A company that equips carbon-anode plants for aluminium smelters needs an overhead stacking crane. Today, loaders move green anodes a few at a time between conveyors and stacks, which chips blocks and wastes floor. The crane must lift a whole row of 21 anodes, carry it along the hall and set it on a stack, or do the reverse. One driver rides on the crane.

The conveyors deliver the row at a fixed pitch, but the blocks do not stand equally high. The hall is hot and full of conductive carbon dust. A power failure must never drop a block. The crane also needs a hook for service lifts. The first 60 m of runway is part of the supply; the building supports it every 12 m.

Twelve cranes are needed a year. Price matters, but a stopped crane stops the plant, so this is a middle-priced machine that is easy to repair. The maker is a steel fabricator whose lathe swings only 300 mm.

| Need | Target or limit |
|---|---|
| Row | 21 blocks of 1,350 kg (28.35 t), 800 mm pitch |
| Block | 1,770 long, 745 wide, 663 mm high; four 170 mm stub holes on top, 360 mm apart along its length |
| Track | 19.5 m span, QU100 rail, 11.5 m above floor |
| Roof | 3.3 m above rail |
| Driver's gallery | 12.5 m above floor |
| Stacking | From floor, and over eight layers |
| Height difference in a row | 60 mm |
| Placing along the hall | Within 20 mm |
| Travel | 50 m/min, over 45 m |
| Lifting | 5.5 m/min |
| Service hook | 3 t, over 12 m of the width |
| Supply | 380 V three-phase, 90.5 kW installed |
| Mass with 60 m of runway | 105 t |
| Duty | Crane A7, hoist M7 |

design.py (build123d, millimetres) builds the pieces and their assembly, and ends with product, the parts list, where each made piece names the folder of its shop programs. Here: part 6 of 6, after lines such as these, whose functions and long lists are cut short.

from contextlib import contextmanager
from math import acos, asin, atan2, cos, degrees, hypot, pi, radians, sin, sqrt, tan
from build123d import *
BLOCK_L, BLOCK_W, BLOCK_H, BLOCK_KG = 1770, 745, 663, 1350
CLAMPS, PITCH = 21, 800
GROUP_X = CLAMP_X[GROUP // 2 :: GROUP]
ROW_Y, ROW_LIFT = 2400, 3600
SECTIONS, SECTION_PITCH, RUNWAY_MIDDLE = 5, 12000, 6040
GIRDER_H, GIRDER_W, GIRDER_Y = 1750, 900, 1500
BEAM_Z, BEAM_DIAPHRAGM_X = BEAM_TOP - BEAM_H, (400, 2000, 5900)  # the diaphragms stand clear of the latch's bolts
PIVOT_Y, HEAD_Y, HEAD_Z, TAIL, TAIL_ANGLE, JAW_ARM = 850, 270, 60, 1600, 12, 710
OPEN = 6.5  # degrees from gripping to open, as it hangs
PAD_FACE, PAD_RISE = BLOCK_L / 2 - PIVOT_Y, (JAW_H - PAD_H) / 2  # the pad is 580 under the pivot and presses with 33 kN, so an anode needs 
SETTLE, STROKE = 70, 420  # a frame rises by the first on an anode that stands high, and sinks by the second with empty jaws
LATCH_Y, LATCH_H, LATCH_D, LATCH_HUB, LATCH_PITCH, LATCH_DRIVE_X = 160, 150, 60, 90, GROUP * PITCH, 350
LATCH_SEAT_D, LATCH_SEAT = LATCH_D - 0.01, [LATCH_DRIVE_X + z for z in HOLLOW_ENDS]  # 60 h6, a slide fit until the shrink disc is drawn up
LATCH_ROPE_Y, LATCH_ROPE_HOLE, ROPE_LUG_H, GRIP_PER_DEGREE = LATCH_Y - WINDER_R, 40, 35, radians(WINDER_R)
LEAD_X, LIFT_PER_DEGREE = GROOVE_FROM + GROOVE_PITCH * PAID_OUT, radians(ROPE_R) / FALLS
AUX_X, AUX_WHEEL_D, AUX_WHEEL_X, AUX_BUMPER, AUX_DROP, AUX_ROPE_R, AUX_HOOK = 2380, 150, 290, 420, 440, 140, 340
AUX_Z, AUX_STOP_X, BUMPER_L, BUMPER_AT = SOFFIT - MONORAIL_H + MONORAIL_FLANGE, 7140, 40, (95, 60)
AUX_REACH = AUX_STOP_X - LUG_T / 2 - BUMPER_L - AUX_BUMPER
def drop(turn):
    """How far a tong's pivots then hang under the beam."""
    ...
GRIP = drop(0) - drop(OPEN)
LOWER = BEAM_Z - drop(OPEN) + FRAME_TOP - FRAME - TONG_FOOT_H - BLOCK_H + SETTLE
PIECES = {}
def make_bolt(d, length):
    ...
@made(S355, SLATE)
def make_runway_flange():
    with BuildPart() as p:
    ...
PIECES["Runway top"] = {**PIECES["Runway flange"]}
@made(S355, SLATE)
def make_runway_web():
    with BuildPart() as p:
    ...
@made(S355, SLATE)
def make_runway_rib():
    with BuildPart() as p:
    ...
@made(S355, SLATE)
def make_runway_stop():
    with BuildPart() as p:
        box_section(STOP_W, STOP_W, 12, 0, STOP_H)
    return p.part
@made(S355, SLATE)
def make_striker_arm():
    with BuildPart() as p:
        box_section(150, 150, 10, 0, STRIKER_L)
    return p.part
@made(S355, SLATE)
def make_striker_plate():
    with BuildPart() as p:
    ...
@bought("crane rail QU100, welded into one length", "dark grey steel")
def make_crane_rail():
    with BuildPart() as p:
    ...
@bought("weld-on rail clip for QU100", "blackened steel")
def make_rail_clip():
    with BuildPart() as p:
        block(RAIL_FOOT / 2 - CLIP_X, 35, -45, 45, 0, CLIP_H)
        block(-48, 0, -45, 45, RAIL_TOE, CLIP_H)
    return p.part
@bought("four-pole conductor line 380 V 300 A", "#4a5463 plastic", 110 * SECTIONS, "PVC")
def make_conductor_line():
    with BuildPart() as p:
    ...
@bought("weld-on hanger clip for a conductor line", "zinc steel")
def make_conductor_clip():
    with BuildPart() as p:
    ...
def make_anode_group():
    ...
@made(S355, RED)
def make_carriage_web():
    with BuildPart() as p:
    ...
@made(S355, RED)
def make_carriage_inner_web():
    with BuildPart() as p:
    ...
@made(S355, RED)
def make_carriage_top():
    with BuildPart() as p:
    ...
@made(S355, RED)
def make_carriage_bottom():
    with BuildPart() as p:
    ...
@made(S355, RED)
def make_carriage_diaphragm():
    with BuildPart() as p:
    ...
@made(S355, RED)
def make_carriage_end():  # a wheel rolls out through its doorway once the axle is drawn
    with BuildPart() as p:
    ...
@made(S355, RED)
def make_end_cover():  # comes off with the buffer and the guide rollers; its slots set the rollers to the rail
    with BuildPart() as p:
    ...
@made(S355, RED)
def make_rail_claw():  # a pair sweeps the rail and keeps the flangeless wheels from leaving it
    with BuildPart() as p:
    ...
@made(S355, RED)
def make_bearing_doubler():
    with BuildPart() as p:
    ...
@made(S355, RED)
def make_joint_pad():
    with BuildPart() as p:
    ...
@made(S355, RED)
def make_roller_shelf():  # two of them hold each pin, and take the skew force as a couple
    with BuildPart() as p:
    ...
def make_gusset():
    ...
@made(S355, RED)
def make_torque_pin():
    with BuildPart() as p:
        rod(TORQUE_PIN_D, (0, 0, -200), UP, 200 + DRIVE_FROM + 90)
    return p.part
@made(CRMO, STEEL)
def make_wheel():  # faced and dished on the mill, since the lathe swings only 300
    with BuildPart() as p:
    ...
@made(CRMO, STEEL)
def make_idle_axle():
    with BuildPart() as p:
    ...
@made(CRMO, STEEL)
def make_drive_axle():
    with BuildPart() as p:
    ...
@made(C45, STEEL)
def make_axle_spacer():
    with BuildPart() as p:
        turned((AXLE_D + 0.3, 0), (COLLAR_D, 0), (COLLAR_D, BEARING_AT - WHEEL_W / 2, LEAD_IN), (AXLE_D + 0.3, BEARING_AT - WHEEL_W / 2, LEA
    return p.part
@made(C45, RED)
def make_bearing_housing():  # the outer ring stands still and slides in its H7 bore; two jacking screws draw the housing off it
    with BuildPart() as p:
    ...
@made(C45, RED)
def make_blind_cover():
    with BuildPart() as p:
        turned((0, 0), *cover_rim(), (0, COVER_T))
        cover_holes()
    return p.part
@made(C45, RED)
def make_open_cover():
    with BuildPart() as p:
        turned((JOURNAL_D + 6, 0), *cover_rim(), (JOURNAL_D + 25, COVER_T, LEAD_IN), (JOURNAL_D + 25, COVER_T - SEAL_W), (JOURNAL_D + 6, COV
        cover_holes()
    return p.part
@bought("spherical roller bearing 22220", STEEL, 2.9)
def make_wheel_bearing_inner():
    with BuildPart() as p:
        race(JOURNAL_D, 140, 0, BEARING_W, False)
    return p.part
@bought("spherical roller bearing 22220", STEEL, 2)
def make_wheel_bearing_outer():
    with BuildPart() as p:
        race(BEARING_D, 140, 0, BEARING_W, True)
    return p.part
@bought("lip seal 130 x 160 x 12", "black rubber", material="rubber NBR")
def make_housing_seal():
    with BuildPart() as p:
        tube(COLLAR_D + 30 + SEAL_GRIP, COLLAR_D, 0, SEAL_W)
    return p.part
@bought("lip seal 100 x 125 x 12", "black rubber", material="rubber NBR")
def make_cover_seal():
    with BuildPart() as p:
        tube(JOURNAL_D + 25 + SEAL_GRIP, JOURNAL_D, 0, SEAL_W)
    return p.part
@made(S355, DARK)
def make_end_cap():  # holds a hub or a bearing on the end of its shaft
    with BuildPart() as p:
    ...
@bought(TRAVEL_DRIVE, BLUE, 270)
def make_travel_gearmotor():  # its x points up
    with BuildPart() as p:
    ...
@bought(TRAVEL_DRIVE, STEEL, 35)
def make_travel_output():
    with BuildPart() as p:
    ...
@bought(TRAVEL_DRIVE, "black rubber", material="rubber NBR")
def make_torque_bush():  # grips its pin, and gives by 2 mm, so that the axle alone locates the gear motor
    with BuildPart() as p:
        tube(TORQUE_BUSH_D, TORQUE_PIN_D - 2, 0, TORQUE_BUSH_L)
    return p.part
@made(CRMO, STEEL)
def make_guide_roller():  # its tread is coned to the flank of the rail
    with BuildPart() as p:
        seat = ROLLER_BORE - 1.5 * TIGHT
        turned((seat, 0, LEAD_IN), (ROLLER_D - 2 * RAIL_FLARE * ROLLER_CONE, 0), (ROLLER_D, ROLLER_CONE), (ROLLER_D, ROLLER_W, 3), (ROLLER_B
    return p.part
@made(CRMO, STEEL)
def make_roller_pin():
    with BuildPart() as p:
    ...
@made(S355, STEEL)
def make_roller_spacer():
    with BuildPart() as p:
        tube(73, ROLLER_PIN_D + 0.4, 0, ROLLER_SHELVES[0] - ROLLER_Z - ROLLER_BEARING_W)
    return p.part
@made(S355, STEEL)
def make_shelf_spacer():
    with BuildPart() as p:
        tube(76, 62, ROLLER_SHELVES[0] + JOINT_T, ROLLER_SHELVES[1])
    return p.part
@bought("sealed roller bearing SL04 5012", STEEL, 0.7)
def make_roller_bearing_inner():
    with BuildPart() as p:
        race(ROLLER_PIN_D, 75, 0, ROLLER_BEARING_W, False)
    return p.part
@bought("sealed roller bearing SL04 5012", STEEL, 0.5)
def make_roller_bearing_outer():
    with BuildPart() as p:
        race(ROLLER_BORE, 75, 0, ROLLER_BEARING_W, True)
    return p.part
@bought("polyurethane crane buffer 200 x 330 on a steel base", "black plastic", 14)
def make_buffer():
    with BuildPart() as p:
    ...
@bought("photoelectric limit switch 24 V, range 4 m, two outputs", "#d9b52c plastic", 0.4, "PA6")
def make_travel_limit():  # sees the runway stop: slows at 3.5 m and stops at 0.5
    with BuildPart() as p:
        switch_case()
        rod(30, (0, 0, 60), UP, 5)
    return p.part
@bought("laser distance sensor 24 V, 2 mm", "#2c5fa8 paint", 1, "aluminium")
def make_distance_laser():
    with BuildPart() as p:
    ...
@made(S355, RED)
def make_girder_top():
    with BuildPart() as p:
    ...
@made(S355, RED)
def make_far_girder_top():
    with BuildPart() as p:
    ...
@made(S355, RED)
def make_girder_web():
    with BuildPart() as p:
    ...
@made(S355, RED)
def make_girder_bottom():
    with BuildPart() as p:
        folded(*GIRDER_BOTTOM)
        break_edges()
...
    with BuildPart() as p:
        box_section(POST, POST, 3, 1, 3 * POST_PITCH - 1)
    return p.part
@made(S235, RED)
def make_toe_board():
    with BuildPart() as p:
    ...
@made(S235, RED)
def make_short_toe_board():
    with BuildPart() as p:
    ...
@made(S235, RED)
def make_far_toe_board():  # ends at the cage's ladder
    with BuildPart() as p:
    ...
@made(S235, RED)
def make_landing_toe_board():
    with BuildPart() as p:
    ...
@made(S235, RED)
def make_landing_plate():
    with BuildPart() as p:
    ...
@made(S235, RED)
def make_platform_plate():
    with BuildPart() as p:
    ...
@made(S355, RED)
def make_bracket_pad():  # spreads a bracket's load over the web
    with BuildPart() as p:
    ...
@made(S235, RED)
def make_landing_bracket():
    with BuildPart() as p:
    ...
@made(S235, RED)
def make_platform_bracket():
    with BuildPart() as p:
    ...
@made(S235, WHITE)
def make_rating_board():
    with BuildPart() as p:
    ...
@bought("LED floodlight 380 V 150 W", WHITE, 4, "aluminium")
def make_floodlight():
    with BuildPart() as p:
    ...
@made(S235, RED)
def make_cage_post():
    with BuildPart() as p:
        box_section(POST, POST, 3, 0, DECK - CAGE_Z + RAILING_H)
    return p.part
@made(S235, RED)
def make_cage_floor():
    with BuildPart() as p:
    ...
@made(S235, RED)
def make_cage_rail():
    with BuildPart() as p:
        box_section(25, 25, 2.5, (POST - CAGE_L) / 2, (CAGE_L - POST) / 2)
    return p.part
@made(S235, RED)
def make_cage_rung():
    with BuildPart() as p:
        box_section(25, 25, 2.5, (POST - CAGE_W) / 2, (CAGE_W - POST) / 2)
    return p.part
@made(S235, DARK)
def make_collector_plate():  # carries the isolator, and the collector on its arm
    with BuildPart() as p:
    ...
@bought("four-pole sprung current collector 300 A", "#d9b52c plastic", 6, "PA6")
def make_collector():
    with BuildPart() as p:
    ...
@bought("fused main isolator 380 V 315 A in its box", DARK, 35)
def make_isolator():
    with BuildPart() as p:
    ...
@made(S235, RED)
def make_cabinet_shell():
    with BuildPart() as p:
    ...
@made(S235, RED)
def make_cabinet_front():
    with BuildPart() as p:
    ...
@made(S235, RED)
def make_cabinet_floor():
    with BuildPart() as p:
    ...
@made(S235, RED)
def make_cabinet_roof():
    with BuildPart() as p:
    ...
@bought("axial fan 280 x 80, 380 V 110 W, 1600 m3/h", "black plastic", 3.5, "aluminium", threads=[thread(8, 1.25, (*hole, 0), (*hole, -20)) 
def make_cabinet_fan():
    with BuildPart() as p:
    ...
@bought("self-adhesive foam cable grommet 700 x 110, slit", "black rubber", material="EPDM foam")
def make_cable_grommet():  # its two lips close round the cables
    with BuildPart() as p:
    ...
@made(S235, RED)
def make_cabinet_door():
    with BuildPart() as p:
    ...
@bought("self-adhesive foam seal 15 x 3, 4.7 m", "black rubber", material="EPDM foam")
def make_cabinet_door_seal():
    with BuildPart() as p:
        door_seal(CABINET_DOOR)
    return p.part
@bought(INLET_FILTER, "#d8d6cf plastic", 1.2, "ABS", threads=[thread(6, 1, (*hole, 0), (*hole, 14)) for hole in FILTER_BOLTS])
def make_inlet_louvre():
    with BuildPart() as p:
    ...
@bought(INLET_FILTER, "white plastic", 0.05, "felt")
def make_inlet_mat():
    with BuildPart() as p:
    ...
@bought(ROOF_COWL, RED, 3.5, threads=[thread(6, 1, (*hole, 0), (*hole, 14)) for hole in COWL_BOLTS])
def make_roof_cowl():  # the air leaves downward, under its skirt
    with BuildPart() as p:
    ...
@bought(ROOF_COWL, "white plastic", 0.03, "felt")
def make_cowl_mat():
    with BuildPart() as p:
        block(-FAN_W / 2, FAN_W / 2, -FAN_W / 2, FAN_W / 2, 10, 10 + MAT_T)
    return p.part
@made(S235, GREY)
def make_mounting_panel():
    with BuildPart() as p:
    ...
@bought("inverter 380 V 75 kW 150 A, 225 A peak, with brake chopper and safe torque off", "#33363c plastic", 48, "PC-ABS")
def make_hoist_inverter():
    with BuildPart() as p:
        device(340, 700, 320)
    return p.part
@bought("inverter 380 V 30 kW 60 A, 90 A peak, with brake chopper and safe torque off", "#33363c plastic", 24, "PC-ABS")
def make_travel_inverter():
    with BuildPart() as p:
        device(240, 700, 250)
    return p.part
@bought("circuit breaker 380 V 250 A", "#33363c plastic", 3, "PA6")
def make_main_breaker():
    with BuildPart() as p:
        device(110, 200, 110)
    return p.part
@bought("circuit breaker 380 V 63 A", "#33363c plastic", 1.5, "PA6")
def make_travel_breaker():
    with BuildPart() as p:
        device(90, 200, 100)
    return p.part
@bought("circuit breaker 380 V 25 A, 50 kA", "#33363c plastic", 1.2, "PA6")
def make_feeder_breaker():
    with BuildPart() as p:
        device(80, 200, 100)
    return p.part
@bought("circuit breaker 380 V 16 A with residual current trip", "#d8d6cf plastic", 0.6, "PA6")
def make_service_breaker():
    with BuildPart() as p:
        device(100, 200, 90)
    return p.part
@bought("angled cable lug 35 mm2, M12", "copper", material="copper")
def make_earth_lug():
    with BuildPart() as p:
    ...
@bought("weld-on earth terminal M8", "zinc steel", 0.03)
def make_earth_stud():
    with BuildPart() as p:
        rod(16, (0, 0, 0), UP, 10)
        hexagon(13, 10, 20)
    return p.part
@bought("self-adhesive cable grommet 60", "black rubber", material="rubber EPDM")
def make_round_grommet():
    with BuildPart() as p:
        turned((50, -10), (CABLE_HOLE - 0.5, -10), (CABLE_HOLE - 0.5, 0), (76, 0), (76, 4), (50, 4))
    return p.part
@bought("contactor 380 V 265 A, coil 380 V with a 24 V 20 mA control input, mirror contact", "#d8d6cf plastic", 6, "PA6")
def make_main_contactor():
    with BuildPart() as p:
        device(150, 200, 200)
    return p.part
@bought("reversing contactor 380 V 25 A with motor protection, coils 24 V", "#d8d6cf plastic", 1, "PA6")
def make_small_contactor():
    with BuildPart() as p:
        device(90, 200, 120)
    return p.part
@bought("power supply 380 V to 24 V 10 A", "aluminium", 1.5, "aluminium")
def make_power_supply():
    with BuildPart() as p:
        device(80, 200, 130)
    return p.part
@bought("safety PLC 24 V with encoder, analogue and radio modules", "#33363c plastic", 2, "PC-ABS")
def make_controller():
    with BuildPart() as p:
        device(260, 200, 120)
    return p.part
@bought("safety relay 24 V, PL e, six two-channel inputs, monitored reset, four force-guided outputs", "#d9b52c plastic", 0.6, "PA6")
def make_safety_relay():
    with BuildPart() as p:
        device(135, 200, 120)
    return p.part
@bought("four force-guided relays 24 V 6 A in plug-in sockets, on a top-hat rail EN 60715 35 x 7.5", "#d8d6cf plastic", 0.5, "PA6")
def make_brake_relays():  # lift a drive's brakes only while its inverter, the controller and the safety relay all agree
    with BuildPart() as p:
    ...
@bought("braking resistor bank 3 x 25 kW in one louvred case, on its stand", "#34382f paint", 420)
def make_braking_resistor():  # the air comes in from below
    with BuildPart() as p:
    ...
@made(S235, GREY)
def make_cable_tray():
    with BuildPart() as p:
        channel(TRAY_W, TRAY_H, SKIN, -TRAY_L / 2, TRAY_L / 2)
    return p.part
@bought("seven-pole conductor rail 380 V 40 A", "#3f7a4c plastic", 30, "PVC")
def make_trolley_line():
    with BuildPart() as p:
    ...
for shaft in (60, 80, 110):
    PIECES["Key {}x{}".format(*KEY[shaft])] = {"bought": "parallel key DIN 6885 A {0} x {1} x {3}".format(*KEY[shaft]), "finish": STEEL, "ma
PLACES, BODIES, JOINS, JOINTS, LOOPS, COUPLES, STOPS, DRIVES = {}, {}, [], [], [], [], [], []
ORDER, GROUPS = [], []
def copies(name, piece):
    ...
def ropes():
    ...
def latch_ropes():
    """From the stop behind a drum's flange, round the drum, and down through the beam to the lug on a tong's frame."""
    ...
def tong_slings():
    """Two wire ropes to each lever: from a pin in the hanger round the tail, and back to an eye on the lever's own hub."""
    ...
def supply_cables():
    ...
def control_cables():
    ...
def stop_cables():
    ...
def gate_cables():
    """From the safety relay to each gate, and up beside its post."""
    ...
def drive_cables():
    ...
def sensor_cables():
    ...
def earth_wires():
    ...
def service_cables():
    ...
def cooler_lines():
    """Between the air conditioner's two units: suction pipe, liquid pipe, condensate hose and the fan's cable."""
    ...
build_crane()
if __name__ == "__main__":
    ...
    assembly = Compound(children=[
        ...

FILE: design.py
        *copies("Gusset", make_gusset()),  # Gusset
        *copies("Lower seat", make_lower_seat()),  # Lower seat
        *copies("Seat tie", make_seat_tie()),  # Seat tie
        *copies("Block cheek", make_block_cheek()),  # Block cheek
        *copies("Sheave guard", make_sheave_guard()),  # Sheave guard
        *copies("Guide bush", make_guide_bush()),  # Guide bush
        *copies("Latch drum", make_latch_drum()),  # Latch drum
        *copies("Rope stop", make_rope_stop()),  # Rope stop
        *copies("Tong bush", make_tong_bush()),  # Tong bush
        *copies("Pillow block", make_pillow_block()),  # Pillow block
        *copies("Pillow ring", make_pillow_ring()),  # Pillow ring
        *copies("Bolt M12x30", make_bolt(12, 30)),  # Bolt M12x30
        *copies("Latch gearmotor", make_latch_gearmotor()),  # Latch gearmotor
        *copies("Latch output", make_latch_output()),  # Latch output
        *copies("Spring pin", make_spring_pin()),  # Spring pin
        *copies("Shaft sleeve", make_shaft_sleeve()),  # Shaft sleeve
        *copies("Latch shaft", make_latch_shaft()),  # Latch shaft
        *copies("Pillow screw", make_pillow_screw()),  # Pillow screw
        *copies("Hood front", make_hood_front()),  # Hood front
        *copies("Latch hood", make_latch_hood()),  # Latch hood
        *copies("Tong frame", make_tong_frame()),  # Tong frame
        *copies("Long hub", make_long_hub()),  # Long hub
        *copies("Tong stem", make_tong_stem()),  # Tong stem
        *copies("Guide rod", make_guide_rod()),  # Guide rod
        *copies("Rope lug", make_rope_lug()),  # Rope lug
        *copies("Tong foot", make_tong_foot()),  # Tong foot
        *copies("Jaw plate", make_jaw_plate()),  # Jaw plate
        *copies("Tong lever", make_tong_lever()),  # Tong lever
        *copies("Jaw pad", make_jaw_pad()),  # Jaw pad
        *copies("Long pin", make_long_pin()),  # Long pin
        *copies("Circlip", make_circlip()),  # Circlip
        *copies("Tail tube", make_tail_tube()),  # Tail tube
        *copies("Short pin", make_short_pin()),  # Short pin
        *copies("Stem collar", make_stem_collar()),  # Stem collar
        *copies("Stem pin", make_stem_pin()),  # Stem pin
        *copies("Long spacer", make_long_spacer()),  # Long spacer
        *copies("Block axle", make_block_axle()),  # Block axle
        *copies("Keeper", make_keeper()),  # Keeper
        *copies("Arm link", make_arm_link()),  # Arm link
        *copies("Arm tie", make_arm_tie()),  # Arm tie
        *copies("Arm cap", make_arm_cap()),  # Arm cap
        *copies("Root boss", make_root_boss()),  # Root boss
        *copies("Knee fork", make_knee_fork()),  # Knee fork
        *copies("Knee tongue", make_knee_tongue()),  # Knee tongue
        *copies("Knee boss", make_knee_boss()),  # Knee boss
        *copies("Arm bush", make_arm_bush()),  # Arm bush
        *copies("Root pin", make_root_pin()),  # Root pin
        *copies("Knee pin", make_knee_pin()),  # Knee pin
        *copies("Anode group", make_anode_group()),  # Anode group
    ])

    seated, gripped = LOWER - SETTLE, LOWER - SETTLE - GRIP
    product = {
        "name": "Anode stacking crane, 21 tongs, 19.5 m span",
        "yearly": 12,
        "pieces": PIECES,
        "bodies": BODIES,
        # Welds are MAG fillets, and the long seams submerged-arc. Bolts are grade 8.8, set with thread locker. Coupling hubs, drum hubs and wheels go on hot.
        "joins": JOINS,
        "joints": JOINTS,
        "stops": STOPS,
        "loops": LOOPS,
        "couples": COUPLES,
        "drives": DRIVES,
        "tools": [
            {"on": "Beam bottom-1", "at": [0, 0, BEAM_Z - drop(OPEN) - JAW_ARM + PAD_RISE], "payload_kg": CLAMPS * BLOCK_KG},
            {"on": "Hook block-1", "at": [AUX_X, GIRDER_Y, AUX_Z - AUX_DROP - AUX_HOOK - 300], "payload_kg": 3000},
        ],
        # Rails
        #   380 V, three phases and earth, 250 A: conductor line > collector > fused isolator > main breaker > main contactor, 4 x 70 mm2
        #   380 V for the small drives, 25 A: main contactor's load side > 0.6 m of 10 mm2 > feeder breaker > the five small contactors, 2.5 mm2 or more
        #   380 V for services, through a 16 A breaker ahead of the main breaker: power supply, air conditioner 4 A, three floodlights and four cabinet fans, 0.4 A each
        #   24 V, 10 A: power supply > controller (sensors, control chair, coils of small contactors 3 to 5) and safety relay (brake relays)
        #   earth: the fourth pole > isolator > a lug on the bridge; a core in every cable; a strap to each cabinet door
        # Drives, each with a cable of its own in the tray
        #   hoist motor, 105 A, 170 A peak: hoist inverter, 4 x 50 mm2; the inverter's chopper feeds two sections of the resistor bank, 3 x 16 mm2 each
        #   two travel motors, 22 A each, 36 A peak: 63 A breaker > travel inverter, 4 x 6 mm2 each; its chopper feeds the third section
        #   two hoist brake thrusters, 0.8 A each: small contactor 1; two travel brakes, 0.4 A each: small contactor 2; 4 x 1.5 mm2
        #   latch motor with its brake, 9 A: small contactor 3, 4 x 2.5 mm2 down the right arm
        #   auxiliary hoist, 11 A: small contactor 4; its trolley, 1.3 A: small contactor 5. Each has three poles of the trolley line, and limit switches that break them
        # Inputs of the controller, each on a screened cable
        #   motor encoder, drum encoder with rotary limits, two load pins, distance laser, two travel limits, the latch's end switches, control chair, safety relay
        # Latch
        #   the controller closes small contactor 3 for winding only while both load pins show no more than the empty beam
        # Brakes
        #   an inverter closes its brake contact once its motor holds torque, and opens it at standstill or on a fault
        #   safety relay > brake relays (that contact and the controller's permit, in series) > coil of small contactor 1 or 2; overspeed takes the permit away
        # Stop chain, in two channels
        #   chair's stop button, two stop stations, both gates' switches and the final limit > safety relay > main contactor, both inverters' safe torque off and the brake relays
        #   every drive loses power and all brakes set; only the reset button starts again, and only if the main contactor's mirror contact shows it open
        #   held down, the reset button bridges the final limit, for lowering
        "cables": ropes() + latch_ropes() + tong_slings() + supply_cables() + control_cables() + stop_cables() + gate_cables() + drive_cables() + sensor_cables() + service_cables() + cooler_lines() + earth_wires(),
        "order": ORDER,
        "show": [
            {"move": {"travel": ROW_Y}, "seconds": 1.1},
            {"move": {"drums": seated / LIFT_PER_DEGREE}, "seconds": 1.3},
            {"move": {"drums": gripped / LIFT_PER_DEGREE, "latch": GRIP / GRIP_PER_DEGREE}, "seconds": 0.9},
            {"move": {"drums": (gripped - ROW_LIFT) / LIFT_PER_DEGREE, **{f"anodes {k + 1}": ROW_LIFT for k in range(len(GROUP_X))}}, "seconds": 1.5},
            {"move": {"trolley": -AUX_REACH, "auxiliary drum": 2400}, "seconds": 1.2},
        ],
        "carries": [
            {"on": [f"Jaw pad-{k + 1}" for k in range(2 * CLAMPS)], "newtons": round(9.81 * CLAMPS * BLOCK_KG)},
            {"on": ["Hook block-1"], "newtons": 29430},
        ],
        "tolerances": {"Latch shaft": {"features": [{"at": [LATCH_SEAT_D / 2, 0, LATCH_DRIVE_X], "size": [-0.009, 0.01]}]}},  # 60 h6
        "spec": {"grams": 92_500_000, "volts": 380, "watts": 90_500},
        "stands": False,
        "mounted": [f"Runway flange-{k + 1}" for k in range(2 * SECTIONS)],
    }
